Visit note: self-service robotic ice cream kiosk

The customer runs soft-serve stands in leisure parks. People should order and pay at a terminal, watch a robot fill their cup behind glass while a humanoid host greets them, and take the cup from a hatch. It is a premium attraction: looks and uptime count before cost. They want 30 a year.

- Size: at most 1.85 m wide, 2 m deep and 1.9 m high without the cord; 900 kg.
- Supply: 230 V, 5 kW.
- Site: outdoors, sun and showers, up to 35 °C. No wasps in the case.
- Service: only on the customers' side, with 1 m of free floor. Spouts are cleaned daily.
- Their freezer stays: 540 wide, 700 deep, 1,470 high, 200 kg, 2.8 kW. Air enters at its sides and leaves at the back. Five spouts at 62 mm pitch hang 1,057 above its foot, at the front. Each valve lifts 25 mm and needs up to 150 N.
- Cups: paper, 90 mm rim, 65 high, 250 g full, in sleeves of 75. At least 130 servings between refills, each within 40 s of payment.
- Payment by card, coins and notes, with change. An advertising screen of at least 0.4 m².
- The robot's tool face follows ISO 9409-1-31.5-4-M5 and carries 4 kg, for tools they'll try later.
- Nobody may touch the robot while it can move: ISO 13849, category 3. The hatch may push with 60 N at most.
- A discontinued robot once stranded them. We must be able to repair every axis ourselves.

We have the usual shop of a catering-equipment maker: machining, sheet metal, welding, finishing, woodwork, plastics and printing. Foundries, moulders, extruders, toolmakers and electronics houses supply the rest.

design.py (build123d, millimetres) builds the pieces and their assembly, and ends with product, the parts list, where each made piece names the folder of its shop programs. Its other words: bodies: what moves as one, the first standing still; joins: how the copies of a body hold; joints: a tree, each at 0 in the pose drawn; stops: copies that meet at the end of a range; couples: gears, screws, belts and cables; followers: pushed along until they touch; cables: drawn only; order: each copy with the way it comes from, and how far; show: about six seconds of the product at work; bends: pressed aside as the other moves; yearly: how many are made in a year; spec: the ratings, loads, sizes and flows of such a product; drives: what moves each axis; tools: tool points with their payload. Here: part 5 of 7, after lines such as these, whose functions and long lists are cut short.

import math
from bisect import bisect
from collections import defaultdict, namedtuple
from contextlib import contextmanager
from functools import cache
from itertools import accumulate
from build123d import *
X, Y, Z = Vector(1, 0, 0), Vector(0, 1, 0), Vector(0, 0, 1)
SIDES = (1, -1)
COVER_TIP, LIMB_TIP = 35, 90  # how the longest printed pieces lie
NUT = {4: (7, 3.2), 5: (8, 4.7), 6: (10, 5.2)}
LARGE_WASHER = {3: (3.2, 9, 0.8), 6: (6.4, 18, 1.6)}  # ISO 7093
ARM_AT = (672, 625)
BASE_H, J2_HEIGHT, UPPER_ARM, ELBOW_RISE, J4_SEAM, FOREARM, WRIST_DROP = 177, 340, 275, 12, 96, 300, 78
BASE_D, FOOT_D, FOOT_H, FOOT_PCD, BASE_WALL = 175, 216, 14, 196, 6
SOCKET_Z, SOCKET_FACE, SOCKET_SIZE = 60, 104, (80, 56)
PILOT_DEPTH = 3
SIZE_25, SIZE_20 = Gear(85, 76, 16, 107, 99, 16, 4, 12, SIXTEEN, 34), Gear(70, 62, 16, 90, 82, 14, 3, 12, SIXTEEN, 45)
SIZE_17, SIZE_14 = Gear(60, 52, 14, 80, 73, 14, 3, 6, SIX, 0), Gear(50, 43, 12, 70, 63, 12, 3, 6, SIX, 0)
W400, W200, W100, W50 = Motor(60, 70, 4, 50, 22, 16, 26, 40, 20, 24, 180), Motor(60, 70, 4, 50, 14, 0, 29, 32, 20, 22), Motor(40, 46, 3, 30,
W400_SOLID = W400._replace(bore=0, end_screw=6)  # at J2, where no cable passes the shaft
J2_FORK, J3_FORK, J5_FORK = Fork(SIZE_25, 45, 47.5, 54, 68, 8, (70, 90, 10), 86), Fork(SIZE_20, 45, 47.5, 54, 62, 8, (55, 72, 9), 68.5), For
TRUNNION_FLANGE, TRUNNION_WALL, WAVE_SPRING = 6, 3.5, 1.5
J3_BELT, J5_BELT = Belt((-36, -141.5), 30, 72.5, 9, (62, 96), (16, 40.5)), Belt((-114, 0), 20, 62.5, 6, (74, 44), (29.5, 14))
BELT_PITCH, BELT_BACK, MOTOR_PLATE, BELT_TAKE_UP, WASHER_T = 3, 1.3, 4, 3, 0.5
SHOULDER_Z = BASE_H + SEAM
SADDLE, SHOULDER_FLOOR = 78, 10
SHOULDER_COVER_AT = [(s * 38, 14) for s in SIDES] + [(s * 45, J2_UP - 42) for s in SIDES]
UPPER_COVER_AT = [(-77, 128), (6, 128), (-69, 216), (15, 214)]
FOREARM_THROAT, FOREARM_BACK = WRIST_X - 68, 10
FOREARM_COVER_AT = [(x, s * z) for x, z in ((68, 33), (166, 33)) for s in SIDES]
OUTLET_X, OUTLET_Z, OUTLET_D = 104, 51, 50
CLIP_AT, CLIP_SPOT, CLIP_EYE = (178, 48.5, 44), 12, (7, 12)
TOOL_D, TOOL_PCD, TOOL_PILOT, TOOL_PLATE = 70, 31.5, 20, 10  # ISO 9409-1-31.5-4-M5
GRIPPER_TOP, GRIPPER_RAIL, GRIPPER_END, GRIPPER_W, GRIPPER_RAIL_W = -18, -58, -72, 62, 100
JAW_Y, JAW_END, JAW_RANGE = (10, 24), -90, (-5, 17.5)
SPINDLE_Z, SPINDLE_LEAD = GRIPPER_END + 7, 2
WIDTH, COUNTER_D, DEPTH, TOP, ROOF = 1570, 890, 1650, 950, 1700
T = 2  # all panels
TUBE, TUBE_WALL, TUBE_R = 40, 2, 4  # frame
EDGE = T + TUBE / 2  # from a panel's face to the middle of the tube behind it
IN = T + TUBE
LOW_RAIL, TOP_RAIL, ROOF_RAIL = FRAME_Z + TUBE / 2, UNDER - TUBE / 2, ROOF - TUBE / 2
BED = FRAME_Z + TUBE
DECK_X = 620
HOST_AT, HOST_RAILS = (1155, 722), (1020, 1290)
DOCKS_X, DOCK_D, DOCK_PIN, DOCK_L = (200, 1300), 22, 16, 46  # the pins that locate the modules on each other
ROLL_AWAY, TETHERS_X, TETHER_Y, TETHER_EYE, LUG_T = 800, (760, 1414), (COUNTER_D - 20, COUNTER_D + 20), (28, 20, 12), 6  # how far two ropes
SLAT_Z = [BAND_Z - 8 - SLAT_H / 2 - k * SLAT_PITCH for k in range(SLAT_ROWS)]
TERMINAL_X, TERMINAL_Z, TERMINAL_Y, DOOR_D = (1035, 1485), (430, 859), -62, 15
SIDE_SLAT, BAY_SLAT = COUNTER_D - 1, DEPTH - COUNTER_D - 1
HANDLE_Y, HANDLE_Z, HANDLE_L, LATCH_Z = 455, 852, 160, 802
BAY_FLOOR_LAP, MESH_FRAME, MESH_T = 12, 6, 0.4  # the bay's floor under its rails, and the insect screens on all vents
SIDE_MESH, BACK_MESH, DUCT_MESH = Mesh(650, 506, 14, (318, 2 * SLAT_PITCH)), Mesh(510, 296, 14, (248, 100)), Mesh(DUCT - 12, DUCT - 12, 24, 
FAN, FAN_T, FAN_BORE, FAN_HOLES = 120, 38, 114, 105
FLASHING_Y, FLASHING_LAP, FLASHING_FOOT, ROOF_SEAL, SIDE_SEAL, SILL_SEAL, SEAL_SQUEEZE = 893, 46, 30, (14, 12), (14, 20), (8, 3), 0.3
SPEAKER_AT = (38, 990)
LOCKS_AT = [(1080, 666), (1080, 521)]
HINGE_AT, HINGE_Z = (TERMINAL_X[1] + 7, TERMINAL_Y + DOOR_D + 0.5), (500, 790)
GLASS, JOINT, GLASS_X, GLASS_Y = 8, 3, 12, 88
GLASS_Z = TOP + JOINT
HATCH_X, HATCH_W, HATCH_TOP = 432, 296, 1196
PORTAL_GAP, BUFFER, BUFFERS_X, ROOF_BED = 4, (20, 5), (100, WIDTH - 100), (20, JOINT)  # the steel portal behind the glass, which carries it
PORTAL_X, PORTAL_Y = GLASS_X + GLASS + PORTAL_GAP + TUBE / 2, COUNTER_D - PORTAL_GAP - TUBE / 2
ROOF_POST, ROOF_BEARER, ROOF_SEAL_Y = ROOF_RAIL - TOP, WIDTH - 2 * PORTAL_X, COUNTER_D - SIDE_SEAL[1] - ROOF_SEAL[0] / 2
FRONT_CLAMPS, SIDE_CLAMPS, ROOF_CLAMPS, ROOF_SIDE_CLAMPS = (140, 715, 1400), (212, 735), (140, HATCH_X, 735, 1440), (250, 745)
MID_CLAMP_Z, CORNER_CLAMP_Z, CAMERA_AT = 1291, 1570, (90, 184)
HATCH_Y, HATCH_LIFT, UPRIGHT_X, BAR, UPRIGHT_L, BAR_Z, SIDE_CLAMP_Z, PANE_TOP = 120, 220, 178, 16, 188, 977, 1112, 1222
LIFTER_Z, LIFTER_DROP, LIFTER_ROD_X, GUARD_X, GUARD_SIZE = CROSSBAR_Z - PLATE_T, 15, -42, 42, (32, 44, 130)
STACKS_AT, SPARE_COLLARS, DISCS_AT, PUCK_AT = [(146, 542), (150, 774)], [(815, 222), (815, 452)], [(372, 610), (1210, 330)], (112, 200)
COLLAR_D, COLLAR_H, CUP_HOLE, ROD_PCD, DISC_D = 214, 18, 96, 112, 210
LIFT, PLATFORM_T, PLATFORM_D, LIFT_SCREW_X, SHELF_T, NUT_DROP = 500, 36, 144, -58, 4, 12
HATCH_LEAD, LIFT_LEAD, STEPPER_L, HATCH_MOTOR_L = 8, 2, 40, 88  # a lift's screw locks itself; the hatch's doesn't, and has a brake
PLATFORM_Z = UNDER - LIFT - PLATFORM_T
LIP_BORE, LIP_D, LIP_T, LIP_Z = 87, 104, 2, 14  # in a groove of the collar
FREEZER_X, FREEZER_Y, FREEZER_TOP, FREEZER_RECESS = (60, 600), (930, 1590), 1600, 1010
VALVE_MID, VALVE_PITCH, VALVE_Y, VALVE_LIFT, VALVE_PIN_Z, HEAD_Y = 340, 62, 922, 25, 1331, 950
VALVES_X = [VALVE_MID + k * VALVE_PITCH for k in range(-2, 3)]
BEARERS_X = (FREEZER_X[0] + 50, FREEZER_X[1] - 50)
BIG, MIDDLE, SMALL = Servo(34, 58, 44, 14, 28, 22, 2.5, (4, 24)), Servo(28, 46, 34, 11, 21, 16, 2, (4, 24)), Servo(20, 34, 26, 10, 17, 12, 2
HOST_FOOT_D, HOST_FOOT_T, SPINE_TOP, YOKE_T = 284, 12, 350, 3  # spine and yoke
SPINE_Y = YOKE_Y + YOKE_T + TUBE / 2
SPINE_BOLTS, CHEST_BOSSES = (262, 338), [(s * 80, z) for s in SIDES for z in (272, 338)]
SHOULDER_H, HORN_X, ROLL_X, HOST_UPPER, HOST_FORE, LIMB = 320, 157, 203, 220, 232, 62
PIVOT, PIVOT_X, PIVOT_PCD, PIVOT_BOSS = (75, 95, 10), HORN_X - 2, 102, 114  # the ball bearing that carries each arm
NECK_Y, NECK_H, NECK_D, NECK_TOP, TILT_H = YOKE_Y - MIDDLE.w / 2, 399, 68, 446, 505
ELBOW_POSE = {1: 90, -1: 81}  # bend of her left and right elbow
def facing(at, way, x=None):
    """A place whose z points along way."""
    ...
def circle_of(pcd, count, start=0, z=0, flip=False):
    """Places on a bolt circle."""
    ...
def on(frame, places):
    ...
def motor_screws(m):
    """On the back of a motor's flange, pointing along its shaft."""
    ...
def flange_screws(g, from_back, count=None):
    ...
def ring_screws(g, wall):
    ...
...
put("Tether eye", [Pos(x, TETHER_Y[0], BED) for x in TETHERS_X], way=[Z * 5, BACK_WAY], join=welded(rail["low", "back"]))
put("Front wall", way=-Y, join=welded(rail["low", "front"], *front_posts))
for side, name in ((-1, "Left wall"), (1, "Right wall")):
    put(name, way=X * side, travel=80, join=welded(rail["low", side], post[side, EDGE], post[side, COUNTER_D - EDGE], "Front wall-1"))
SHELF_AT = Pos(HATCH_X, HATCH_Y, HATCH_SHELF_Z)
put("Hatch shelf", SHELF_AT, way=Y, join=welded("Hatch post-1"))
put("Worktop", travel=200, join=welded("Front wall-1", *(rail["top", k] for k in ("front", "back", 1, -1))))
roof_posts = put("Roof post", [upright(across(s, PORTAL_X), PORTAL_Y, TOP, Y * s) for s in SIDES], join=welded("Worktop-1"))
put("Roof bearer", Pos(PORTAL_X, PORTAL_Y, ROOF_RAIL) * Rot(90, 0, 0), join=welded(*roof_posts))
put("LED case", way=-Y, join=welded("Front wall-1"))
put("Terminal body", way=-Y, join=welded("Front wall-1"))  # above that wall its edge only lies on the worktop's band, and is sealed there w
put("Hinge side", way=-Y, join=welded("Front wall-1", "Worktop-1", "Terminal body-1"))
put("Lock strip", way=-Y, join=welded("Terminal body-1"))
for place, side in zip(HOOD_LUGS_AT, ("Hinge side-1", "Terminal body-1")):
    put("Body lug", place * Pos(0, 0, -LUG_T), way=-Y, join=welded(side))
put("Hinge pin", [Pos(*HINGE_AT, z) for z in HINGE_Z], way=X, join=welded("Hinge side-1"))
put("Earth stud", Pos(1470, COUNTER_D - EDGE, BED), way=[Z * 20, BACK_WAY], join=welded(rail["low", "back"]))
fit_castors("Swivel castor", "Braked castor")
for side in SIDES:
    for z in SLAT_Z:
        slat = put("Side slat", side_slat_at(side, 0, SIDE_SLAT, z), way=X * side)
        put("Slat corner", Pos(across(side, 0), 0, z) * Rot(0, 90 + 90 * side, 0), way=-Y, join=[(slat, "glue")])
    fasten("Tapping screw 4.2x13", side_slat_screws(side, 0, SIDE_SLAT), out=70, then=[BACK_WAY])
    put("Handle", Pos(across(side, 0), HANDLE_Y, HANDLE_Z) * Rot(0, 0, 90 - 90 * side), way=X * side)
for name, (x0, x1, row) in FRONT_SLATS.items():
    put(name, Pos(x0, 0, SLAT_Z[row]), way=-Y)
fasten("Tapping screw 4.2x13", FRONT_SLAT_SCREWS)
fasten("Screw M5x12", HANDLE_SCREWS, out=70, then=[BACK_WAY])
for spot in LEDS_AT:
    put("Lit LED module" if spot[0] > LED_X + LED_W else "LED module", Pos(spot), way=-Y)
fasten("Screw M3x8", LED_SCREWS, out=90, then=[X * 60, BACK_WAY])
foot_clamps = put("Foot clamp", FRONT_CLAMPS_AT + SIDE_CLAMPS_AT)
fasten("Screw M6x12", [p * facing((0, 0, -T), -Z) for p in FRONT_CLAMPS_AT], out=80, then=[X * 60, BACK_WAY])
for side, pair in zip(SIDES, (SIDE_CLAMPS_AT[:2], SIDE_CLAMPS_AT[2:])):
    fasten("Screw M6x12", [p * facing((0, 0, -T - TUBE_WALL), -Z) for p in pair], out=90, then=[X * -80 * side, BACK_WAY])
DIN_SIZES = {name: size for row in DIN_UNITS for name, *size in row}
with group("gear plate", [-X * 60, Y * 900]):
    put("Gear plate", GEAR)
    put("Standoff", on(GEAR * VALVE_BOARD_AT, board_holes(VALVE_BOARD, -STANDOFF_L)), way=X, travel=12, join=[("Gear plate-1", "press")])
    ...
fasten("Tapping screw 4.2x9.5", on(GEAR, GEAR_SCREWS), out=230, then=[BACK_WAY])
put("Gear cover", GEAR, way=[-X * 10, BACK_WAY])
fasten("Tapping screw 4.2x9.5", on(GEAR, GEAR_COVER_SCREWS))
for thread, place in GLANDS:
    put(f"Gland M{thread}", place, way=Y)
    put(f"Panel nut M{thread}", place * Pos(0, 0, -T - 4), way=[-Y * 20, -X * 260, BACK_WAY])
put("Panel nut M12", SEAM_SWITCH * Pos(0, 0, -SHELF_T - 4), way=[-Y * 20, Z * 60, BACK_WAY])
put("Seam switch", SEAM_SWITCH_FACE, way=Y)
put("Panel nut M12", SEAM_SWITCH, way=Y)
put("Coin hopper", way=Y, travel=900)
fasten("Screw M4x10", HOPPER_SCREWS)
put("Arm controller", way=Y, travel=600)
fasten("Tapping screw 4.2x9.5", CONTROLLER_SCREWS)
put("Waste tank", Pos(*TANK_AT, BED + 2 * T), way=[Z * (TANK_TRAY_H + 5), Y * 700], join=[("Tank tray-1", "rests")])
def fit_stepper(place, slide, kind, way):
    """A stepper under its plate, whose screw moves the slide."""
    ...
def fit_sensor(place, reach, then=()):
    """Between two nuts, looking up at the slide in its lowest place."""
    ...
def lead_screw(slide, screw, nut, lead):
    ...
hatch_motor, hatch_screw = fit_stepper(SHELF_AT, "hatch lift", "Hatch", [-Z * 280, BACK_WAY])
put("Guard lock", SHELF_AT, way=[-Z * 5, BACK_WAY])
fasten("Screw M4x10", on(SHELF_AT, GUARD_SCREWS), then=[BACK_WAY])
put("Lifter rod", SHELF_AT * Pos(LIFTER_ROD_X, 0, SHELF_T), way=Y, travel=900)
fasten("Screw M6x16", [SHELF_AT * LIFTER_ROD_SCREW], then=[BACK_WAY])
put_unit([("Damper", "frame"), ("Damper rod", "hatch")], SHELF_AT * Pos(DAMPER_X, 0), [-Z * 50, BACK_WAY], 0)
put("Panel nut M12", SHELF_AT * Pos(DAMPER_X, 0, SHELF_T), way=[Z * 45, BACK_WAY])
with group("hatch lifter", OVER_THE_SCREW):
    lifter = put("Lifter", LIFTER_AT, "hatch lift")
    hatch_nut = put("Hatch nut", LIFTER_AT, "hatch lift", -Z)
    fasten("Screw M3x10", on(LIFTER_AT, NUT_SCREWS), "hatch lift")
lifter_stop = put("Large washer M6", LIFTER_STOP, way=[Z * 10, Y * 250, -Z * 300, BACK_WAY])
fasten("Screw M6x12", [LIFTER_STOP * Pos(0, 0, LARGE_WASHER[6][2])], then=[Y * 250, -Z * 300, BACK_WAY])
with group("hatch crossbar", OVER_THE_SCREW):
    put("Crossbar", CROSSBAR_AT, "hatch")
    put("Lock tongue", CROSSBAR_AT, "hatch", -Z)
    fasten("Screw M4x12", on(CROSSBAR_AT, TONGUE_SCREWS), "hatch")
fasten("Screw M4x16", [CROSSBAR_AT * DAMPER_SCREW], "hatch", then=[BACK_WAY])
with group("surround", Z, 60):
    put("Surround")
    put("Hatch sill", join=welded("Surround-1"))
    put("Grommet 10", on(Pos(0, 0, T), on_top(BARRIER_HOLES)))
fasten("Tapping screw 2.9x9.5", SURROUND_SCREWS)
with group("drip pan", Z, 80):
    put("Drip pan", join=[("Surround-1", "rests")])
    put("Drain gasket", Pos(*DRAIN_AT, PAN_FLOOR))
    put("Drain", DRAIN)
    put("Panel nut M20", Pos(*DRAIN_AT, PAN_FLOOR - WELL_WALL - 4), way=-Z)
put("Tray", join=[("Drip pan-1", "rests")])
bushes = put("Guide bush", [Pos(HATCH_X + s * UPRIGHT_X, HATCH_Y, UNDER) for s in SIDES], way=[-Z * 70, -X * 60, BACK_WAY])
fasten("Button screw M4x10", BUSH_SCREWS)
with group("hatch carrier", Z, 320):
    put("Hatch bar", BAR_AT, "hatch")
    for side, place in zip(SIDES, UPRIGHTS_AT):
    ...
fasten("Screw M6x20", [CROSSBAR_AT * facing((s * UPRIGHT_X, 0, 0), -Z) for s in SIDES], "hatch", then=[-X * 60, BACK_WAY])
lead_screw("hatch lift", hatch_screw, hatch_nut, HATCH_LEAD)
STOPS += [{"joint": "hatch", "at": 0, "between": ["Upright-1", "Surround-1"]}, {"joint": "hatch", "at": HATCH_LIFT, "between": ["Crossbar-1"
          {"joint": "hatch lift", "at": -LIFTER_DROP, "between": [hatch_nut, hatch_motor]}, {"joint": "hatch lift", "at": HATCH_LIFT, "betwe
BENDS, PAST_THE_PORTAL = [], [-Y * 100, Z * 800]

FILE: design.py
for k, spot in enumerate(STACKS_AT, 1):
    lift, platform_at = f"cup lift {k}", Pos(*spot, PLATFORM_Z)
    plate_at = platform_at * Pos(0, 0, -NUT_DROP - SHELF_T)
    with group(lift, [-Z * 50, Y * 700]):
        put("Lift plate", plate_at)
        motor, screw = fit_stepper(plate_at * Pos(LIFT_SCREW_X, 0), lift, "Lift", [-Z * (LIFT + 40)])
        fit_sensor(plate_at * LIFT_SENSOR, 10)
        put("Lift rod", on(plate_at, circle_of(ROD_PCD, 3, 0, SHELF_T)))
        fasten("Screw M6x16", on(plate_at, circle_of(ROD_PCD, 3, 0, 0, flip=True)))
        with group(f"platform {k}", Z, LIFT + 60):
            platform = put("Platform", platform_at, lift)
            nut = put("Lift nut", platform_at * Pos(LIFT_SCREW_X, 0), lift, -Z)
            fasten("Screw M3x10", on(platform_at * Pos(LIFT_SCREW_X, 0), NUT_SCREWS), lift)
    fasten("Button screw M6x12", on(Pos(*spot, TOP), ROD_SCREWS))
    collar = put("Cup collar", Pos(*spot, TOP), way=[Z * 100, *PAST_THE_PORTAL])
    lip = put("Cup lip", Pos(*spot, TOP + LIP_Z), join=[(collar, "snap")])
    fasten("Tapping screw 4.2x19", on(Pos(*spot, TOP), COLLAR_SCREWS), out=100, then=PAST_THE_PORTAL)
    BENDS.append([lip, put("Cup stack", platform_at * Pos(0, 0, PLATFORM_T), lift, travel=LIFT + 60, join=[(platform, "rests")])])
    joint(lift, "slide", "frame", platform_at, [0, LIFT])
    drive(lift, [motor, screw], 50, 120, 10)
    lead_screw(lift, screw, nut, LIFT_LEAD)
    STOPS += [{"joint": lift, "at": 0, "between": [nut, motor]}, {"joint": lift, "at": LIFT, "between": [platform, "Worktop-1"]}]
for place in on_top(SPARE_COLLARS):
    collar = put("Cup collar", place)
    fasten("Tapping screw 4.2x19", on(place, COLLAR_SCREWS))
    put("Collar plug", place * Pos(0, 0, COLLAR_H), join=[(collar, "rests")])
put("Blanking disc", on_top(DISCS_AT))
fasten("Tapping screw 2.9x9.5", [place * p for place in on_top(DISCS_AT) for p in DISC_SCREWS])
put("Grommet 10", Pos(*CAMERA_HOLE, TOP))
put("Split grommet", Pos(*ARM_HOLE, TOP))
put("Puck", Pos(*PUCK_AT, TOP), join=[("Worktop-1", "rests")])

# ---- Arm, from the base out ----
ARM = Pos(*ARM_AT, TOP) * Rot(0, 0, 180)
SHOULDER, UPPER = ARM * Pos(0, 0, SHOULDER_Z), ARM * Pos(0, 0, J2_HEIGHT)
ELBOW = UPPER * J3_AT
FORE = ELBOW * Pos(J4_SEAM, 0, ELBOW_RISE)
WRIST = FORE * J5_AT
TOOL = WRIST * Pos(0, 0, -WRIST_DROP)
NEAR = -Y  # the side of the arm that carries reducers and belts
MOTORS = {"400 W": W400, "200 W": W200, "100 W": W100, "50 W": W50, "400 W solid": W400_SOLID}
MOTORS_AT = {}


def fit_reducer(axis, place, fixed, cam_body, way):
    return put_unit([(f"{axis} reducer", fixed), (f"{axis} flexspline", axis), (f"{axis} wave generator", cam_body)], place, way, 60)


def fit_motor(axis, size, place, link, screw_length):
    m = MOTORS[size]
    stator, _, _, rotor = put_unit([(f"Stator {size}", link), (f"Brake {size}", link), (f"Encoder {size}", link), (f"Rotor {size}", f"{axis} rotor")], place, -out_of(place), 120)
    fasten(f"Screw M{m.screw}x{screw_length}", on(place, motor_screws(m)), link)
    joint(f"{axis} rotor", "hinge", link, place)
    MOTORS_AT[axis] = place
    return [stator, rotor]


def gear(axis, cam_body, reducer, ratio):
    COUPLES.append({"follows": cam_body, "drive": axis, "ratio": ratio, "between": [reducer[2], reducer[1]], "unit": True})


def bond(motor, reducer):
    """Retaining compound takes up the play at the shaft's flat, and the wave generator's thrust. Motor and reducer are changed as one."""
    JOINS.append([reducer[2], motor[1], "glue"])
    return motor


def fit_inline_drive(axis, g, size, place, link, ratio, screws):
    """Motor on the reducer's back, both lowered into the link."""
    with group(f"{axis} drive", out_of(place), 130):
        reducer = fit_reducer(axis, place, link, f"{axis} rotor", out_of(place))
        motor = fit_motor(axis, size, place * Pos(0, 0, -g.flange_l), link, screws[0])
    fasten(f"Screw M{g.screw}x{screws[1]}", on(place, flange_screws(g, False)), link)
    gear(axis, f"{axis} rotor", reducer, -ratio)
    return bond(motor, reducer)


def fit_fork_reducer(axis, fork, frame, link, cam_body, ratio, screws):
    """The reducer through the near cheek; its output is screwed to the hub through the far one."""
    g, place = fork.gear, frame * reducer_in(fork)
    reducer = fit_reducer(axis, place, link, cam_body, NEAR)
    fasten(f"Screw M{g.screw}x{screws[0]}", on(place, flange_screws(g, True)), link)
    fasten(f"Screw M{g.screw}x{screws[1]}", on(place, ring_screws(g, fork.wall)), axis)
    gear(axis, cam_body, reducer, ratio)
    return reducer


def fit_trunnion(axis, fork, frame, link, screw_length):
    """The bearing is pressed on the trunnion on the bench. Its outer ring floats in the hub on a wave spring, as the reducer's bearing locates the link."""
    place, shoulder = frame * trunnion_in(fork), fork.floor - fork.hub - WAVE_SPRING
    put(f"{axis} wave spring", place * Pos(0, 0, shoulder + fork.bearing[2]), axis, -NEAR)
    with group(f"{axis} far bearing", -NEAR, 60):
        trunnion = put(f"{axis} trunnion", place, link, -NEAR)
        inner, _ = put_unit([(f"{axis} bearing inner ring", link), (f"{axis} bearing outer ring", axis)], place * Pos(0, 0, shoulder), NEAR, 30)
    fasten(f"Screw M{fork.gear.screw}x{screw_length}", on(place, trunnion_screws(fork)), link)
    JOINS.append([inner, trunnion, "press"])


def fit_belt_drive(axis, fork, belt, size, frame, link):
    m, place = MOTORS[size], belt_motor_in(fork, belt, frame)
    with group(f"{axis} motor", NEAR, 110):
        put(f"{axis} motor plate", place, link)
        motor = fit_motor(axis, size, place, link, 8 if m.screw == 3 else 10)
    put("Washer M3", on(place, plate_screws(belt)), link, NEAR, 30)
    fasten("Screw M3x10", on(place * Pos(0, 0, WASHER_T), plate_screws(belt)), link)
    wheels = []
    for body_, at in ((f"{axis} rotor", place), (f"{axis} input", frame * facing((0, fork.floor, 0), Y))):
        at = at * Pos(0, 0, belt.y - fork.floor)
        wheels.append(put(f"Pulley {belt.teeth}T", at, body_, NEAR, 30))
        fasten("Set screw M3x4", [at * pulley_screw(belt, m)], body_)
    band = put(f"{axis} belt", frame * facing((0, belt.y, 0), Y, (belt.motor[0], 0, belt.motor[1])), link, in_place="wound")  # it is endless, and is slipped on with the pulleys
    joint(f"{axis} input", "hinge", link, frame, axis=Y)
    COUPLES.append({"follows": f"{axis} rotor", "drive": f"{axis} input", "between": wheels, "belt": band})
    return motor


def fit_earth_screw(place, link):
    put("Earth lug", place, link, out_of(place), 160)
    fasten("Screw M4x10", [place * Pos(0, 0, EARTH_LUG[2])], link)


def fit_covers(pieces, frame, fork, spots, link, turns):
    for side, piece, turn in zip(SIDES, pieces, turns):
        put(piece, frame * turn, link, NEAR * side)
        fasten("Screw M3x12", on(frame, cover_screws(spots, fork, side)), link)


put("Dowel 6x24", [ARM * p * Pos(0, 0, -FOOT_H - 12) for p in FOOT_DOWELS], join=[("Arm plate-1", "press")])
with group("arm", Z, 60):
    put("Arm base", ARM)
    put("Base socket", ARM * Pos(-SOCKET_FACE, 0, SOCKET_Z), way=X)
    fasten("Screw M3x10", on(ARM, SOCKET_SCREWS))
    fit_earth_screw(ARM * BASE_EARTH, "frame")
    drive("J1", fit_inline_drive("J1", SIZE_25, "400 W", ARM * J1_REDUCER, "frame", 100, (12, 25)), 85, 200, 180, True)
    put("Shoulder", SHOULDER, "J1")
    fasten("Screw M4x16", on(ARM * J1_REDUCER, ring_screws(SIZE_25, SHOULDER_FLOOR - 2)), "J1")
    put("Saddle lid", SHOULDER, "J1", travel=160)
    fasten("Button screw M3x8", on(SHOULDER, SADDLE_SCREWS), "J1")
    fit_earth_screw(SHOULDER * SHOULDER_EARTH, "J1")

    put("Upper arm", UPPER, "J2", travel=140)
    fit_fork_reducer("J2", J2_FORK, UPPER, "J1", "J2 rotor", 121, (22, 16))
    drive("J2", fit_motor("J2", "400 W solid", UPPER * J2_MOTOR, "J2", 12), 100, 215, 150, True)
    fasten("Screw M6x16", [UPPER * reducer_in(J2_FORK) * J2_END_SCREW], "J2 rotor")  # with it out, motor and reducer each leave by their own side
    fit_trunnion("J2", J2_FORK, UPPER, "J1", 12)

    put("Elbow", ELBOW, "J3", travel=120)
    fit_fork_reducer("J3", J3_FORK, ELBOW, "J2", "J3 input", 100, (20, 16))
    fit_trunnion("J3", J3_FORK, ELBOW, "J2", 12)
    drive("J3", fit_belt_drive("J3", J3_FORK, J3_BELT, "200 W", ELBOW, "J2"), 45, 105, 180, True)

    drive("J4", fit_inline_drive("J4", SIZE_17, "100 W", ELBOW * J4_REDUCER, "J3", 80, (10, 20)), 17, 55, 225, True)
    put("Forearm", FORE, "J4", -X)
    fasten("Screw M3x16", on(ELBOW * J4_REDUCER, ring_screws(SIZE_17, FOREARM_BACK - 2)), "J4")
    put("Throat lid", FORE, "J4", -X, 130)
    fasten("Button screw M3x8", on(FORE, THROAT_SCREWS), "J4")
    put("Tool socket", FORE * Pos(OUTLET_X, 0, OUTLET_Z), "J4")
    fasten("Button screw M3x8", on(FORE, OUTLET_SCREWS), "J4")
    put("Cable clip", FORE * Pos(CLIP_AT), "J4")
    fasten("Button screw M3x8", [FORE * CLIP_SCREW], "J4")

    put("Wrist", WRIST, "J5", -X, 100)
    fit_fork_reducer("J5", J5_FORK, WRIST, "J4", "J5 input", 80, (16, 14))
    fit_trunnion("J5", J5_FORK, WRIST, "J4", 10)
    drive("J5", fit_belt_drive("J5", J5_FORK, J5_BELT, "50 W", WRIST, "J4"), 9, 28, 225, True)

    drive("J6", fit_inline_drive("J6", SIZE_14, "50 W", WRIST * J6_REDUCER, "J5", 50, (10, 18)), 5, 17, 360, True)
    with group("tool flange", -Z, 60):  # its dowel is pressed in on the bench, so that no force goes through the reducer's bearing
        flange = put("Tool flange", TOOL, "J6", -Z)
        put("Dowel 5x12", TOOL * Pos(-TOOL_PCD / 2, 0, -5), "J6", -Z, 20, join=[(flange, "press")])
    fasten("Screw M3x12", on(TOOL, TOOL_RING_SCREWS), "J6")
    for casting, frame, fork, link, (x, z), across_it in (("Shoulder-1", SHOULDER, J2_FORK, "J1", (0, 85), X), ("Upper arm-1", UPPER, J3_FORK, "J2", (-33, 185), X), ("Forearm-1", FORE, J5_FORK, "J4", (140, 0), Z)):
        put("Harness clamp", frame * facing((x, -fork.floor - PILOT_DEPTH, z), -Y, across_it), link, -NEAR, join=[(casting, "glue")])
    fit_covers(["Shoulder cover"] * 2, SHOULDER, J2_FORK, SHOULDER_COVER_AT, "J1", [Pos(), Rot(0, 0, 180)])
    fit_covers(["Belt cover", "Harness cover"], UPPER, J3_FORK, UPPER_COVER_AT, "J2", [Rot(0, -COVER_TIP, 0)] * 2)
    fit_covers(["Forearm cover"] * 2, FORE, J5_FORK, FOREARM_COVER_AT, "J4", [Pos(), Rot(180, 0, 0)])
for place in on(ARM, FOOT_SCREWS):
    fasten("Screw M10x30", [place], out=70, then=[X * math.copysign(200, place.position.X - ARM_AT[0])])

# The ranges are the controller's, which also keeps the arm off glass, worktop and host; there are no buffers at their ends
joint("J1", "hinge", "frame", SHOULDER, [-170, 170])
joint("J2", "hinge", "J1", UPPER, [-94, 127], Y, after={"J1": 75})
joint("J3", "hinge", "J2", ELBOW, [-206, 64], Y)  # 270 in all
joint("J4", "hinge", "J3", FORE, [-185, 185], X)
joint("J5", "hinge", "J4", WRIST, [-210, 30], Y)  # 120 to each side of the forearm
joint("J6", "hinge", "J5", TOOL, [-360, 360], -Z)  # the bare flange's; the gripper's lead allows half a turn each way

put("Gripper bracket", TOOL, "J6", [-Z * 20, -Y * 200])
fasten("Screw M5x16", on(TOOL, TOOL_SCREWS), "J6", out=70, then=[-Y * 200])
FINGERS = {"finger 1": TOOL, "finger 2": TOOL * Rot(0, 0, 180)}
gripper = new_copy("Gripper", TOOL, "J6")
jaws = [new_copy("Gripper jaw", place, name) for name, place in FINGERS.items()]
spindle = new_copy("Gripper spindle", TOOL, "gripper spindle")
step([gripper, *jaws, spindle], [-Z * 80, -Y * 200], 0)
fasten("Screw M4x16", on(TOOL, GRIPPER_SCREWS), "J6")
for (name, place), jaw in zip(FINGERS.items(), jaws):
    put("Finger", place, name, way_in(place, Y))
    fasten("Screw M3x14", on(place, FINGER_SCREWS), name)
    joint(name, "slide", "J6", place * Pos(0, JAW_Y[0], GRIPPER_END), list(JAW_RANGE), Y)
    STOPS += [{"joint": name, "at": end, "between": [jaw, gripper]} for end in JAW_RANGE]
joint("gripper spindle", "hinge", "J6", TOOL * Pos(0, 0, SPINDLE_Z), axis=Y)
drive("finger 1", [gripper, spindle], 15, 40, 25)
COUPLES += [{"follows": "gripper spindle", "drive": "finger 1", "ratio": 360 / SPINDLE_LEAD, "between": [spindle, jaws[0]], "unit": True},
            {"follows": "finger 2", "drive": "gripper spindle", "ratio": SPINDLE_LEAD / 360, "between": [jaws[1], spindle], "unit": True}]

# ---- Host ----
HOST = Pos(*HOST_AT, TOP)
SERVO_NAMES = {BIG: "Limb", MIDDLE: "Neck", SMALL: "Wrist"}


def fit_servo(name, s, place, parent, way, toward, wall, limits, sense, stall, speed, **more):
    """A servo, its two fixing screws, and the joint that it drives; sense turns the joint's axis round. It bears a third of its stall torque for good."""
    by = put_unit([(f"{SERVO_NAMES[s]} servo", parent), (f"{SERVO_NAMES[s]} servo horn", name)], place, way, 70)
    fasten(f"Screw M{s.screw:g}x{wall + 5}", fixing_screws(s, place, toward, wall), parent)
    joint(name, "hinge", parent, place, limits, Z * sense, **more)
    drive(name, by, round(stall / 3, 1), stall, speed)

with group("host", Z, 60):
    put("Host foot", HOST)
    put("Spine", HOST * upright(0, SPINE_Y, HOST_FOOT_T, -Y), join=welded("Host foot-1"))  # TIG
    put("Waist", HOST, travel=380)
    fasten("Screw M4x12", on(HOST, WAIST_SCREWS))
    for side, name in ((1, "Left waist panel"), (-1, "Right waist panel")):
        put(name, HOST, way=X * side, join=[("Waist-1", "glue")])
    with group("yoke", -Y, 60):
        put("Yoke", HOST)
        put("Long standoff", on(HOST * HOST_BOARD_AT, board_holes(HOST_BOARD, -STANDOFF_L - 4)), way=Y, travel=16, join=[("Yoke-1", "press")])
    fasten("Screw M5x12", on(HOST, SPINE_SCREWS), out=60)
    put("Nut M5", [HOST * p * Pos(0, 0, -YOKE_T - TUBE_WALL) * Rot(180, 0, 0) for p in SPINE_SCREWS], way=-Y, travel=12)
    put("Host board", HOST * HOST_BOARD_AT, way=-Y)
    fasten("Screw M3x8", on(HOST * HOST_BOARD_AT, board_holes(HOST_BOARD)))

    fit_servo("neck pan", MIDDLE, HOST * PAN_SERVO, "frame", -Y, Y, YOKE_T, [-45, 45], 1, 4, 60)
    put("Neck", HOST, "neck pan")
    fasten("Screw M2x8", on(HOST, NECK_SCREWS), "neck pan")
    put("Neck bracket", HOST, "neck pan")
    fasten("Tapping screw 2.9x13", on(HOST, BRACKET_SCREWS), "neck pan")
    fit_servo("neck tilt", MIDDLE, HOST * TILT_SERVO, "neck pan", Z, Y, TONGUE_WALL, [-15, 15], 1, 4, 60)

    for side, hand in ((1, "left"), (-1, "right")):
        shoulder_at = HOST * Pos(side * ROLL_X, 0, SHOULDER_H)
        block_at, elbow_at = shoulder_at * Rot(0, 0, 90 - 90 * side), shoulder_at * Pos(0, 0, -HOST_UPPER)
        fore_at, bend = elbow_at * Rot(-ELBOW_POSE[side], 0, 0), ELBOW_POSE[side]
        pitch, roll, elbow, wrist = (f"{hand} {name}" for name in ("shoulder pitch", "shoulder roll", "elbow", "wrist"))
        fit_servo(pitch, BIG, HOST * PITCH_SERVOS[side], "frame", -Y, Y, YOKE_T, [0, 100], -side, 10, 45)
        with group(f"{hand} shoulder block", X * side, 60):
            shoulder_block = put("Shoulder block", block_at, pitch)
            inner, _ = put_unit([("Shoulder bearing inner ring", pitch), ("Shoulder bearing outer ring", "frame")], HOST * facing((side * PIVOT_X, 0, SHOULDER_H), X * side), -X * side, 30)
            JOINS.append([inner, shoulder_block, "glue"])  # the epoxy fills the play of the printed seat
        fasten("Screw M2.5x10", on(block_at, BLOCK_SCREWS), pitch)
        fit_servo(roll, BIG, shoulder_at * ROLL_SERVO, pitch, -Z, X * side, BLOCK_WALL, [0, 45], side, 10, 45)
        with group(f"{hand} limb", [-Z * 80, -Y * 200]):
            put(f"{hand.title()} upper arm", shoulder_at * Rot(0, -LIMB_TIP, 0), roll)
            fit_servo(elbow, BIG, elbow_at * ELBOW_SERVO, roll, -Z, Y, TONGUE_WALL, [-bend, 110 - bend], -1, 10, 60, after={pitch: 75})  # a hanging arm would reach the worktop
            put("Host forearm", fore_at, elbow, way_in(fore_at, -Z))
            fasten("Screw M2.5x6", on(fore_at * ELBOW_SERVO, FORK_SCREWS), elbow)
            PLACES["Limb servo horn"][-1] = fore_at * ELBOW_SERVO
            fit_servo(wrist, SMALL, fore_at * WRIST_SERVO, elbow, way_in(fore_at, -Z), X, 5, [-80, 80], 1, 1, 90)
            put("Cuff", fore_at, wrist, way_in(fore_at, -Z))
            fasten("Screw M2x8", on(fore_at, CUFF_SCREWS), wrist)
            put(f"{hand.title()} hand", fore_at, wrist, way_in(fore_at, -Z), 30)
            fasten("Tapping screw 2.9x19", [fore_at * HAND_SCREW], wrist)
        fasten("Screw M2.5x6", on(shoulder_at * ROLL_SERVO, FORK_SCREWS), roll)

    with group("chest", -Y, 110):
        on_chest = [(put("Chest", HOST), "glue")]
        put("Left flank", HOST, way=X, join=on_chest)
        put("Right flank", HOST, way=-X, join=on_chest)
        put("Spacer", [HOST * facing((x, 0, z), Y) for x, z in CHEST_BOSSES], way=Y, join=on_chest)
        put("Lens", HOST * LENS_AT, way=-Y, join=on_chest)
    put("Left back", HOST, way=Y, travel=100)
    put("Right back", HOST, way=Y, travel=100)
    fasten("Tapping screw 3.5x38", on(HOST, CHEST_SCREWS))
    for place in on(HOST, PIVOT_SCREWS):  # their washers clamp the bearings' outer rings against the lips behind them
        put("Large washer M3", place, way=out_of(place), travel=70)
    fasten("Tapping screw 2.9x9.5", [HOST * p * Pos(0, 0, LARGE_WASHER[3][2]) for p in PIVOT_SCREWS])
    put("Neck ring", HOST * Pos(0, NECK_Y, NECK_H), travel=130, join=[(shell, "rests") for shell in ("Chest-1", "Left back-1", "Right back-1")])
    put("Head", HOST, "neck tilt", travel=90)
    fasten("Screw M2x8", on(HOST, HEAD_SCREWS), "neck tilt")
    for place in on(HOST, EYES_AT):
        put("Eye", place, "neck tilt", out_of(place), join=[("Head-1", "glue")])
    with group("hair", Z, 230):
        put("Left hair", HOST, "neck tilt")
        put("Right hair", HOST, "neck tilt", -X, join=[("Left hair-1", "glue")])
    fasten("Tapping screw 3.5x19", on(HOST, HAIR_SCREWS), "neck tilt")
fasten("Screw M6x20", on(HOST, HOST_BOLTS))

# ---- Terminal ----
for piece, place in (("Stop button", STOP_AT), ("Reset button", RESET_AT)):  # in the worktop's front band
    put(piece, place, way=-Y)
    panel_nut(22, place)
with group("hood", [Z * 5, -Y * 200]):
    put("Hood")
    put("Hood lug", HOOD_LUGS_AT, way=-Z, join=welded("Hood-1"))
    put("Stud M4x10", on(SLOPE.location, SCREEN_STUDS), way=SLOPE.z_dir, travel=12, join=[("Hood-1", "press")])
    put("Speaker", facing((TERMINAL_X[0] + T, *SPEAKER_AT), X), way=X, join=[("Hood-1", "glue")])
    put("Card reader", SLOPE.location, way=X)
    fasten("Screw M4x10", on(SLOPE.location, READER_SCREWS))
    put("Screen", SLOPE.location, way=-SLOPE.z_dir)
    fasten("Button screw M4x10", on(SLOPE.location, SCREEN_SCREWS))
    put("Nut M4", [SLOPE.location * p * Pos(0, 0, 2 * T) for p in SCREEN_STUDS], way=-SLOPE.z_dir, travel=10)
    put("Hood back", way=Y)
    fasten("Tapping screw 4.2x9.5", HOOD_SCREWS)
fasten("Tapping screw 4.2x9.5", HOOD_FOOT_SCREWS, out=60, then=[-X * 150, BACK_WAY])
fasten("Screw M6x12", [place * HOOD_LUG_SCREW for place in HOOD_LUGS_AT], then=[-Y * 100])
LOCKS = {f"lock {k}": facing((x, TERMINAL_Y, z), -Y) for k, (x, z) in enumerate(LOCKS_AT, 1)}
with group("terminal door", Z, 30, turn={"at": (*HINGE_AT, 0), "axis": Z, "angle": 100}):
    put("Terminal door", moves_with="door")
    put("Hinge socket", [Pos(*HINGE_AT, z) for z in HINGE_Z], "door", X, join=welded("Terminal door-1"))
    put("Earth stud", facing((1420, DOOR_IN, 530), Y), "door", Y, join=welded("Terminal door-1"))
    for piece, screws in (("Coin acceptor", COIN_SCREWS), ("Note validator", NOTE_SCREWS)):
        put(piece, moves_with="door", way=-Y, travel=140)
        fasten("Screw M4x8", screws, "door")
    put("Note cassette", moves_with="door", way=Y, travel=110, join=[("Note validator-1", "rests")])
    with group("change cup", -Y, 60):
        put("Change cup", moves_with="door")
        put("Stud M4x10", CHANGE_STUDS, "door", -Y, 12, join=[("Change cup-1", "press")])
    put("Nut M4", on(Pos(0, CHANGE_T + T), CHANGE_STUDS), "door", Y, 10)
    for name, place in LOCKS.items():
        lock, plug = put_unit([("Lock", "door"), ("Lock plug", name)], place, -Y, 40)
        panel_nut(19, place, "door")
        joint(name, "hinge", "door", place, [0, 90], holds_by=[plug, lock])
for name, place in LOCKS.items():
    put("Lock cam", place, name, [Y * 6, X * 50, Z * 20, Y * 950])
    fasten("Button screw M4x8", [place * CAM_SCREW], name)
joint("door", "hinge", "frame", Pos(*HINGE_AT, HINGE_Z[0]), [0, 122], after={"lock 1": 90, "lock 2": 90}, holds_by="hand")

# ---- Glass ----
held = lambda *clamps: [(clamp, "clamp") for clamp in clamps]
left_pane = put("Left front pane", Pos(0, GLASS_Y), join=held(foot_clamps[0]))
right_pane = put("Right front pane", Pos(0, GLASS_Y), join=held(*foot_clamps[1:3]))
side_panes = {s: put("Side pane", Pos(across(s, GLASS_X + GLASS / 2) + GLASS / 2, 0) * Rot(0, 0, 90), join=held(*pair)) for s, pair in zip(SIDES, (foot_clamps[3:5], foot_clamps[5:]))}
front_panes = {-1: left_pane, 1: right_pane}
mid_clamps = [put("Straight clamp", Pos(HATCH_X + s * (HATCH_W + JOINT) / 2, GLASS_Y + GLASS / 2, MID_CLAMP_Z), way=-X * s, join=held(front_panes[s])) for s in SIDES]
middle_pane = put("Middle pane", Pos(HATCH_X, GLASS_Y), travel=520, join=held(*mid_clamps))
for side in SIDES:
    put("Corner clamp", facing((across(side, GLASS_X), GLASS_Y, CORNER_CLAMP_Z), Z * -side, X * -side), travel=180, join=held(front_panes[side], side_panes[side]))
put("Roof bed", Pos(PORTAL_X, ROOF_SEAL_Y, ROOF), travel=20, join=[("Roof bearer-1", "glue")])  # right under the roof's seal
with group("glass roof", Z, 120):
    put("Roof pane")
    for x, pane in zip(ROOF_CLAMPS, (left_pane, middle_pane, right_pane, right_pane)):
        put("Corner clamp", facing((x, GLASS_Y, ROOF + JOINT + GLASS), -X, Y), way=-Y, join=held("Roof pane-1", pane))
    for side in SIDES:
        put("Corner clamp", [facing((across(side, GLASS_X), y, ROOF + JOINT + GLASS), Y * -side, X * -side) for y in ROOF_SIDE_CLAMPS], way=X * side, join=held("Roof pane-1", side_panes[side]))
    JOINS.append([put_unit([("Camera", "frame"), ("Camera dome", "frame")], Pos(*CAMERA_AT, ROOF + JOINT), -Z, 60)[0], "Roof pane-1", "glue"])

# ---- Freezer bay: a second weldment, levelled to the counter's height; two pins locate the counter on it, and two latches hold it ----
BAY_FRONT, BAY_BACK = COUNTER_D + TUBE / 2, DEPTH - EDGE
with group("freezer bay", Y, 200):
    post = module_posts(BAY_FRONT, BAY_BACK, [("Bay post", Y)] * 2 + [("Rear post", Y)] * 2)
    rail = module_rails(post, "low", LOW_RAIL, ["Bay rail"] * 2, "front") | module_rails(post, "top", ROOF_RAIL, ["Bay rail"] * 2)
    put("Dock pin", [facing((x, COUNTER_D, LOW_RAIL), -Y) for x in DOCKS_X], way=-Y, join=welded(rail["low", "front"]))
    put("Freezer bearer", [along_y(x, COUNTER_D + TUBE, LOW_RAIL) for x in BEARERS_X], join=welded(rail["low", "front"], rail["low", "back"]))
    put("Bay floor", way=-Z, join=welded(*(rail["low", k] for k in ("front", "back", 1, -1))))
    put("Tether eye", [Pos(x, TETHER_Y[1], BED) for x in TETHERS_X], join=welded(rail["low", "front"]))
    deck_rails = []
    for name, y in (("front", BAY_FRONT), ("back", BAY_BACK)):
        leg = put("Deck post", upright(DECK_X + TUBE / 2, y, BED), way=X, join=welded(rail["low", name]))
        deck_rails.append(put("Deck rail", Pos(DECK_X + TUBE, y, TOP_RAIL), join=welded(leg, post[1, y])))
    put("Service tab", way=-Y, join=welded(deck_rails[0]))
    put("Deck", way=[Z * 20, -X * 100], join=welded(*deck_rails))
    put("Grommet 30", Pos(*DECK_HOLE, TOP))
    for side in SIDES:
        put("Bay wall", Pos((WIDTH - T) * (side > 0), 0), way=X * side, join=welded(post[side, BAY_FRONT], post[side, BAY_BACK]))
    put("Back panel", way=Y, join=welded(rail["top", "back"]))
    put("Bay roof", join=welded(rail["top", "front"], rail["top", "back"]))
    put("Flashing", join=welded("Bay roof-1"))
    put("Earth stud", Pos(1440, BAY_FRONT, BED), way=[Z * 20, -BACK_WAY], join=welded(rail["low", "front"]))
    fit_castors("Levelling castor", "Levelling castor")
    put("Roof seal", facing((GLASS_X, ROOF_SEAL_Y, FLASHING_Z), -Z), way=-Z, travel=20, join=[("Flashing-1", "glue")])
    put("Sill seal", facing((IN, COUNTER_D, LOW_RAIL + DOCK_PIN / 2 + 0.5 + SILL_SEAL[0] / 2), -Y), way=-Y, travel=20, join=[(rail["low", "front"], "glue")])
    put("Buffer", [facing((x, COUNTER_D, ROOF_RAIL), -Y) for x in BUFFERS_X], way=-Y, travel=20, join=[(rail["top", "front"], "glue")])
    for side in SIDES:
        put("Side seal", facing((across(side, GLASS_X + GLASS / 2), COUNTER_D, GLASS_Z), -Y, Z), way=-Y, travel=20, join=[(post[side, BAY_FRONT], "glue")])
    for side in SIDES:
        put("Bay slat", [side_slat_at(side, COUNTER_D + 1, BAY_SLAT, z) for z in SLAT_Z], way=X * side)
        fasten("Tapping screw 4.2x13", side_slat_screws(side, COUNTER_D + 1, BAY_SLAT), out=70, then=[-BACK_WAY])
        put("Side screen", SIDE_MESH_AT[side], way=[X * -45 * side, -BACK_WAY])
        fasten("Button screw M4x8", on(SIDE_MESH_AT[side], mesh_screws(SIDE_MESH, 1)))
    put("Fan guard", [fan * Pos(0, 0, MESH_FRAME) * Rot(180, 0, 0) for fan in FANS_AT], way=-Y)
    put("Fan", FANS_AT, way=-Y)
    fasten("Button screw M4x16", [fan * p for fan in FANS_AT for p in FAN_SCREWS])
    put("Fan guard", [fan * Pos(0, 0, MESH_FRAME + FAN_T) for fan in FANS_AT], way=-Y)
    fasten("Screw M4x12", [fan * p for fan in FANS_AT for p in FAN_GUARD_SCREWS])
    for piece, place in (("Service key", SERVICE_AT), ("Wash button", WASH_AT)):
        put(piece, place, way=-Y)
        panel_nut(22, place)
    with group("freezer", -Y, 760):
        freezer = [new_copy(piece, Pos(), "frame") for piece in ("Freezer", "Dispensing block", "Freezer tray")]
        valves = [new_copy("Draw valve", Pos(x, VALVE_Y), f"valve {k}") for k, x in enumerate(VALVES_X, 1)]
        step(freezer + valves, Z, 60)
        put("Valve plate", way=-Y)
        fasten("Screw M5x16", VALVE_PLATE_SCREWS)
        for k, (x, valve) in enumerate(zip(VALVES_X, valves), 1):
            name, place = f"valve {k}", Pos(x, VALVE_Y)
            tube, push_rod = put_unit([("Valve actuator", "frame"), ("Actuator rod", name)], place, -Y, 60)
            fasten("Screw M5x10", on(place, ACTUATOR_SCREWS))
            put("Quick-release pin", place * facing((12, 0, VALVE_PIN_Z), X), name, X, 28, join=[(push_rod, "clamp")])  # a spring clip keeps it, which isn't drawn
            joint(name, "slide", "frame", place * Pos(0, 0, VALVE_PIN_Z), [0, VALVE_LIFT])
            drive(name, [tube, push_rod], 200, 300, 20)
            STOPS += [{"joint": name, "at": end, "between": [push_rod, tube]} for end in (0, VALVE_LIFT)]
    fasten("Screw M8x16", FREEZER_BOLTS, out=60)
    with group("back wall", Y, 100):
        put("Back wall", way=Y)
        put("Duct", way=-Y)
        put("Duct screen", DUCT_MESH_AT, way=-Y, travel=70)
        fasten("Button screw M4x10", DUCT_SCREWS)
        put("Back screen", BACK_MESH_AT, way=Y)  # outside, so that the wall is wiped clean within
        fasten("Button screw M4x8", BACK_MESH_SCREWS)
        fasten("Button screw M6x16", [EARTH_BOLT])
        for k in (1, 2):  # the earth wire's lug lies between them, and isn't drawn
            put("Nut M6", EARTH_BOLT * Pos(0, 0, -T - k * NUT[6][1]), way=-Y, travel=20)
        put("Gland M20", INLET_AT, way=Y)
        panel_nut(20, INLET_AT)
        put("Isolator", ISOLATOR_AT, way=-Y)
        fasten("Button screw M4x10", on(ISOLATOR_AT, ISOLATOR_SCREWS))
    fasten("Tapping screw 4.2x13", BACK_SCREWS)
for side in SIDES:
    put("Latch", Pos(across(side, 0), COUNTER_D, LATCH_Z) * Rot(0, 90 - 90 * side, 0), way=X * side)
    fasten("Tapping screw 4.2x9.5", LATCH_SCREWS[side])

# ======================================================================================================
# ======================================================================================================
# 230 V 32 A: cord 3 x 4 mm2 -> isolator -> mains terminal -> leakage breaker -> three C16 breakers: the freezer (12 A); through both contactors, the arm controller (4.3 A, as its settings hold it to 1,000 W); the three supplies (5 A).
#   Earth goes from the terminal block to a stud on each frame, on the back wall and on the terminal's door; freezer and arm have it in their own cables.
# Each supply feeds a fuse block; those of 12 V and 5 V by two single cores of 6 mm2. Each cable that leaves a block has its own fuse: 35 A for the host, 7.5 A for the valve board, 5 A for an LED module, 3 A for the rest.
# 24 V 10 A: three safety relays, guard lock, computer, network switch, coin hopper, fans, three stepper drivers (cup lifts; hatch with its brake and light barrier),
#   and, through both drive contactors and the valve buffer, the valve board, which drives the five valves and reads the lifts' sensors and the waste tank's float switch.
#   When the buffer's supply goes (stop, seam, leakage trip, outage), its contact has the board shut every valve: 5 x 24 W x 1.25 s = 150 J of its 500. It switches off after 3 s (stop category 1).
# 12 V 40 A: amplifier and speaker, screen, card reader, coin acceptor and note validator (4 A in all); the computer talks to the last three in the same cable
#   Through both drive contactors and two cores of 6 mm2, the host board (33 A with all ten servos stalled). It has seven 8 A plugs, each with a 6.3 A fuse and a lead of 0.75 mm2:
#   one for each shoulder servo (4.4 A), one for each elbow with its wrist (5.2 A), and one for the neck's two (4.6 A). It also feeds the eyes.
#   The camera is fed by the network switch; it tells the computer whether the tray is empty, and how high the top cups stand.
# 5 V 40 A: nine LED modules (4 A each), and their receiver with a ribbon to each row.
# Arm: the controller's six servo drivers, brake outputs and encoder inputs reach the base socket by one cable. From there a bundle of PTFE wires runs to the plug of each motor: three phases of 0.34 mm2,
#   a brake pair, four for the encoder, which counts its turns without a battery, and an earth core. Each bundle but for its earth core is drawn as one cable
#   Six times nine wires, five for the gripper and two for earth are the socket's 61 poles. The earth poles go to a screw in the base, and on by 1.5 mm2 to one in the shoulder; the motors' earth cores begin at these.
#   Upper arm, elbow, forearm and wrist are each earthed by the motor that is screwed to their bare seats, and the gripper by the fifth wire of its lead: no bearing is part of the path.
# Stop: button and seam switch, two channels each -> safety relay 1 -> both contactors (arm), both drive contactors and the hold limiter (host, valves), the enable inputs of the stepper drivers, and the freezer's draw enable, which stops its pumps.
#   The brakes fall in, and the freezer goes on cooling. The contactors' mirror contacts and the reset button are in the relay's start circuit.
# Guard: the hatch's guard lock, two channels -> safety relay 2 -> the controller's safe torque off (ISO 13849 category 3). The arm has torque only while the hatch is shut and locked;
#   the relay lets the lock go half a second after it has taken the torque off and the brakes have fallen in.
#   The drive contactors' coils hang on both relays in series, so the host and the valves are cut off too before the hatch opens. She then stands still on the hold limiter's 1.2 A,
# Wash: service key, wash button and the stop button's second contacts, two channels each -> safety relay 3, which bridges only the valve buffer's supply and the draw enable, and has the computer open the valves one by one.
#   So the freezer is drained, rinsed and primed with the counter rolled away, for as long as the button is held; let go, the valves shut. Arm, host and steppers stay dead.
CABLES = []
BLACK, GREY, ORANGE, EARTH, PLUS = "black rubber", "grey rubber", "orange rubber", "#6aa832 rubber", "red rubber"


def via(moves_with, frame, *spots):
    return [(moves_with, (frame * Pos(spot)).position) for spot in spots]


def fixed(*spots):
    return via("frame", Pos(), *spots)


def cable(d, finish, *legs):
    """A cable along straight runs, with a bend of four diameters at each corner where there is room."""
    bodies, spots = zip(*[stop for leg in legs for stop in leg])
    ways, runs = zip(*[((b - a).normalized(), (b - a).length) for a, b in zip(spots, spots[1:])])
    wanted = [0, *(4 * d * math.tan(math.radians(a.get_angle(b)) / 2) + d / 4 for a, b in zip(ways, ways[1:])), 0]
    room = [min(1, (run - 0.5) / (a + b + 1e-6)) for run, a, b in zip(runs, wanted, wanted[1:])]
    through = [[bodies[0], spots[0], ways[0]]]
    for k in range(1, len(ways)):
        reach = wanted[k] * min(room[k - 1], room[k])
        through += [[bodies[k], spots[k] - ways[k - 1] * reach, ways[k - 1]], [bodies[k], spots[k] + ways[k] * reach, ways[k]]]
    CABLES.append({"d": d, "finish": finish, "through": through + [[bodies[-1], spots[-1], ways[-1]]]})


# ---- On the gear plate ----
ABOVE, BELOW, LANE_X, UNDER_BOX = 1, -1, 1380, GEAR_Z[0] - 40
taken = defaultdict(int)


def place_of(copy):
    name, _, k = copy.rpartition("-")
    return PLACES[name][int(k) - 1]


def terminal(copy, side, reach=28):
    """The next free terminal above or below a rail unit, and the point in the lane outside it."""
    (width, high, deep), n = DIN_SIZES[copy.rpartition("-")[0]], taken[copy, side]
    taken[copy, side] += 1
    columns = max(int(width // 8), 1)
    x, z = 8 * (n % columns - (columns - 1) / 2), 0.65 * deep - 7 - 7 * (n // columns % 8)
    return via("frame", place_of(copy), (x, side * high / 2, z), (x, side * (high / 2 + reach), z))


def lead_out(copy, side, reach):
    """From a terminal out to the front of the rail units."""
    stops = terminal(copy, side, reach)
    return stops + fixed((LANE_X - 4 * (len(CABLES) % 10), stops[1][1].Y, stops[1][1].Z))


def link(d, finish, a, a_side, b, b_side, b_reach=28):
    """Joins two rail units."""
    if a_side == b_side and abs(place_of(a).position.Z - place_of(b).position.Z) < 1:
        return cable(d, finish, terminal(a, a_side), terminal(b, b_side, b_reach)[::-1])
    start, end = lead_out(a, a_side, 24), lead_out(b, b_side, 24)
    cable(d, finish, start, end[::-1])


def field(d, finish, copy, side, *legs):
    """From a rail unit, up or down to the height of the first leg, and along it."""
    start = lead_out(copy, side, max(28, 4 * d))
    corner, first = start[-1][1], legs[0][0][1]
    cable(d, finish, start, fixed((corner.X, corner.Y, first.Z)) * (abs(first.Z - corner.Z) > 8 * d), *legs)


def rise(x, y, z):
    """Out under the box's cover, and up."""
    return fixed((x, y, UNDER_BOX), (x, y, z))


def plug(board, x, y):
    """From a socket on a board, straight out."""
    return via("frame", board, (x, y, BOARD_T + 8), (x, y, 40))


VALVE_PCB, HOST_PCB = GEAR * VALVE_BOARD_AT, HOST * HOST_BOARD_AT
FUSES = {volts: f"Fuse block-{k}" for k, volts in enumerate((24, 12, 5), 1)}
LEADS_GLAND, MAINS_GLAND, FREEZER_GLAND = (place for _, place in GLANDS)  # beyond them the cables lie in loops, which outlast the tethers by 200 or more
cable(12, BLACK, via("frame", INLET_AT, (0, 0, 60), (0, 0, -150), (0, -400, -150)), via("frame", ISOLATOR_AT, (0, 90, -40), (0, 32, -40)))
field(12, BLACK, "Mains terminal-1", BELOW, via("frame", MAINS_GLAND, (0, 0, -260), (0, 0, 740)), fixed(*((x, DEPTH - IN, z) for x, z in ((1250, GLAND_Z), (1250, 760), (1120, 760), (1120, 300), (920, 300)))),
      via("frame", ISOLATOR_AT, (160, 0, -IN), (36, 0, -IN)))
link(6, GREY, "Mains terminal-1", ABOVE, "Leakage breaker-1", ABOVE)
link(4, EARTH, "Mains terminal-1", ABOVE, "Earth terminal-1", ABOVE, 40)  # level, over the supplies
for k in (1, 2, 3):
    link(4, GREY, "Leakage breaker-1", ABOVE, f"Breaker-{k}", ABOVE)
field(12, BLACK, "Breaker-1", BELOW, via("frame", FREEZER_GLAND, (0, 0, -300), (0, 0, 130)), fixed((1492, 1200, 170), (1492, 1420, 170), (760, 1420, 170), (760, 1100, 170), (FREEZER_X[1], 1100, 170)))
link(5, GREY, "Breaker-2", BELOW, "Contactor-1", BELOW)
link(5, GREY, "Contactor-1", ABOVE, "Contactor-2", ABOVE)
CONTROLLER_TOP = BED + T + CONTROLLER[2]
field(7, GREY, "Contactor-2", BELOW, fixed((1280, 560, 380), (1280, 560, CONTROLLER_TOP)))
for volts in (24, 12, 5):
    link(5, GREY, "Breaker-3", BELOW, f"Supply {volts} V-1", BELOW)
    for d, finish in [(6, BLACK)] if volts == 24 else [(5, PLUS), (5, BLACK)]:
        link(d, finish, f"Supply {volts} V-1", BELOW, FUSES[volts], ABOVE)
for volts, finish in ((12, PLUS), (24, BLACK)):
    link(5, finish, FUSES[volts], ABOVE, "Drive contactor-1", BELOW)
    link(5, finish, "Drive contactor-1", ABOVE, "Drive contactor-2", ABOVE)
for unit in ("Safety relay-1", "Safety relay-2", "Safety relay-3", "Stepper driver-1", "Stepper driver-2", "Stepper driver-3", "Network switch-1", "Computer-1"):
    link(4, BLACK, FUSES[24], ABOVE, unit, ABOVE)
link(4, BLACK, FUSES[12], ABOVE, "Amplifier-1", ABOVE)
link(4, BLACK, FUSES[5], ABOVE, "LED receiver-1", ABOVE)
for k in (1, 2):
    link(3, ORANGE, "Safety relay-1", ABOVE, f"Contactor-{k}", BELOW)
    link(3, ORANGE, "Safety relay-2", ABOVE, f"Drive contactor-{k}", BELOW)
    link(3, ORANGE, "Safety relay-1", ABOVE, f"Safety relay-{k + 1}", ABOVE)
link(3, PLUS, FUSES[12], ABOVE, "Safety relay-1", ABOVE)
link(3, PLUS, "Safety relay-1", ABOVE, "Hold limiter-1", BELOW)
link(3, PLUS, "Hold limiter-1", BELOW, "Drive contactor-2", BELOW)
link(5, BLACK, "Drive contactor-2", BELOW, "Valve buffer-1", ABOVE)
link(4, BLACK, "Safety relay-3", ABOVE, "Valve buffer-1", ABOVE)
for k in (1, 2, 3):
    link(3, ORANGE, "Safety relay-1", BELOW, f"Stepper driver-{k}", BELOW)
for unit in ("Safety relay-2", "Safety relay-3", "Stepper driver-1", "Stepper driver-2", "Stepper driver-3", "Network switch-1", "LED receiver-1", "Amplifier-1"):
    link(4, GREY, "Computer-1", BELOW, unit, BELOW)
for k in (1, 2):
    field(4, ORANGE, f"Safety relay-{k}", BELOW, fixed((1230 + 10 * k, 480, 360), (1230 + 10 * k, 480, CONTROLLER_TOP)))
field(5, GREY, "Network switch-1", BELOW, fixed((1200, 480, 370), (1200, 480, CONTROLLER_TOP)))
field(5, BLACK, "Valve buffer-1", BELOW, plug(VALVE_PCB, -47, 28)[::-1])
field(3, GREY, "Valve buffer-1", BELOW, plug(VALVE_PCB, 26, -28)[::-1])
field(4, GREY, "Computer-1", BELOW, plug(VALVE_PCB, 45, -28)[::-1])
COUNTER_STUD, DOOR_STUD, BAY_STUD = PLACES["Earth stud"]
field(4, EARTH, "Earth terminal-1", BELOW, via("frame", COUNTER_STUD, (0, 0, 190), (0, 0, STUD_L)))
field(4, EARTH, "Earth terminal-1", BELOW, rise(1420, 70, 530), via("door", DOOR_STUD, (0, 0, 60), (0, 0, STUD_L)))
field(4, EARTH, "Earth terminal-1", BELOW, via("frame", LEADS_GLAND, (0, 0, -70), (0, 0, 460)), via("frame", BAY_STUD, (0, 420, 70), (0, 0, 70), (0, 0, STUD_L)))
cable(4, EARTH, via("frame", BAY_STUD, (0, 6, 8), (0, 45, 8), (-600, 45, 8), (-640, 120, 70)), via("frame", EARTH_BOLT, (0, 0, -16)))
field(5, ORANGE, "Safety relay-1", BELOW, fixed((980, 780, 340), (DECK_X + TUBE / 2, 780, 340)), via("frame", SEAM_SWITCH, (0, 0, -88)), via("frame", SEAM_SWITCH_FACE, (0, 0, -50)))

# ---- Under the worktop ----
for k, motor in enumerate(PLACES["Hatch motor"] + PLACES["Lift motor"]):
    (x, y, _), lane = motor.position, 200 + 14 * k
    field(5, BLACK, f"Stepper driver-{k + 1}", BELOW, fixed((1100, lane, 310), (x + 120, lane, 310), (x, y, 310)), via("frame", motor, (0, 0, -(STEPPER_L if k else HATCH_MOTOR_L))))
for k, sensor in enumerate(PLACES["Sensor"], 1):
    (x, y, _), lane = sensor.position, 240 + 14 * k
    cable(3, BLACK, plug(VALVE_PCB, -43 + 3.5 * k, -28), fixed((1400, lane, 320), (x + 120, lane, 320), (x, y, 320)), via("frame", sensor, (0, 0, -50)))
cable(3, BLACK, plug(VALVE_PCB, -43, -28), fixed((1400, TANK_AT[1], UNDER_BOX)), rise(1060, TANK_AT[1], 470), via("frame", PLACES["Waste tank"][0], (15, 0, 470 - BED - 2 * T), (15, 0, TANK[2] + TANK_NECK)))
field(5, ORANGE, "Safety relay-2", BELOW, fixed((1100, 240, 335), (HATCH_X + GUARD_X, 240, 335), (HATCH_X + GUARD_X, HATCH_Y, 335)), via("frame", SHELF_AT, (GUARD_X, 0, -GUARD_SIZE[2] - 20)))
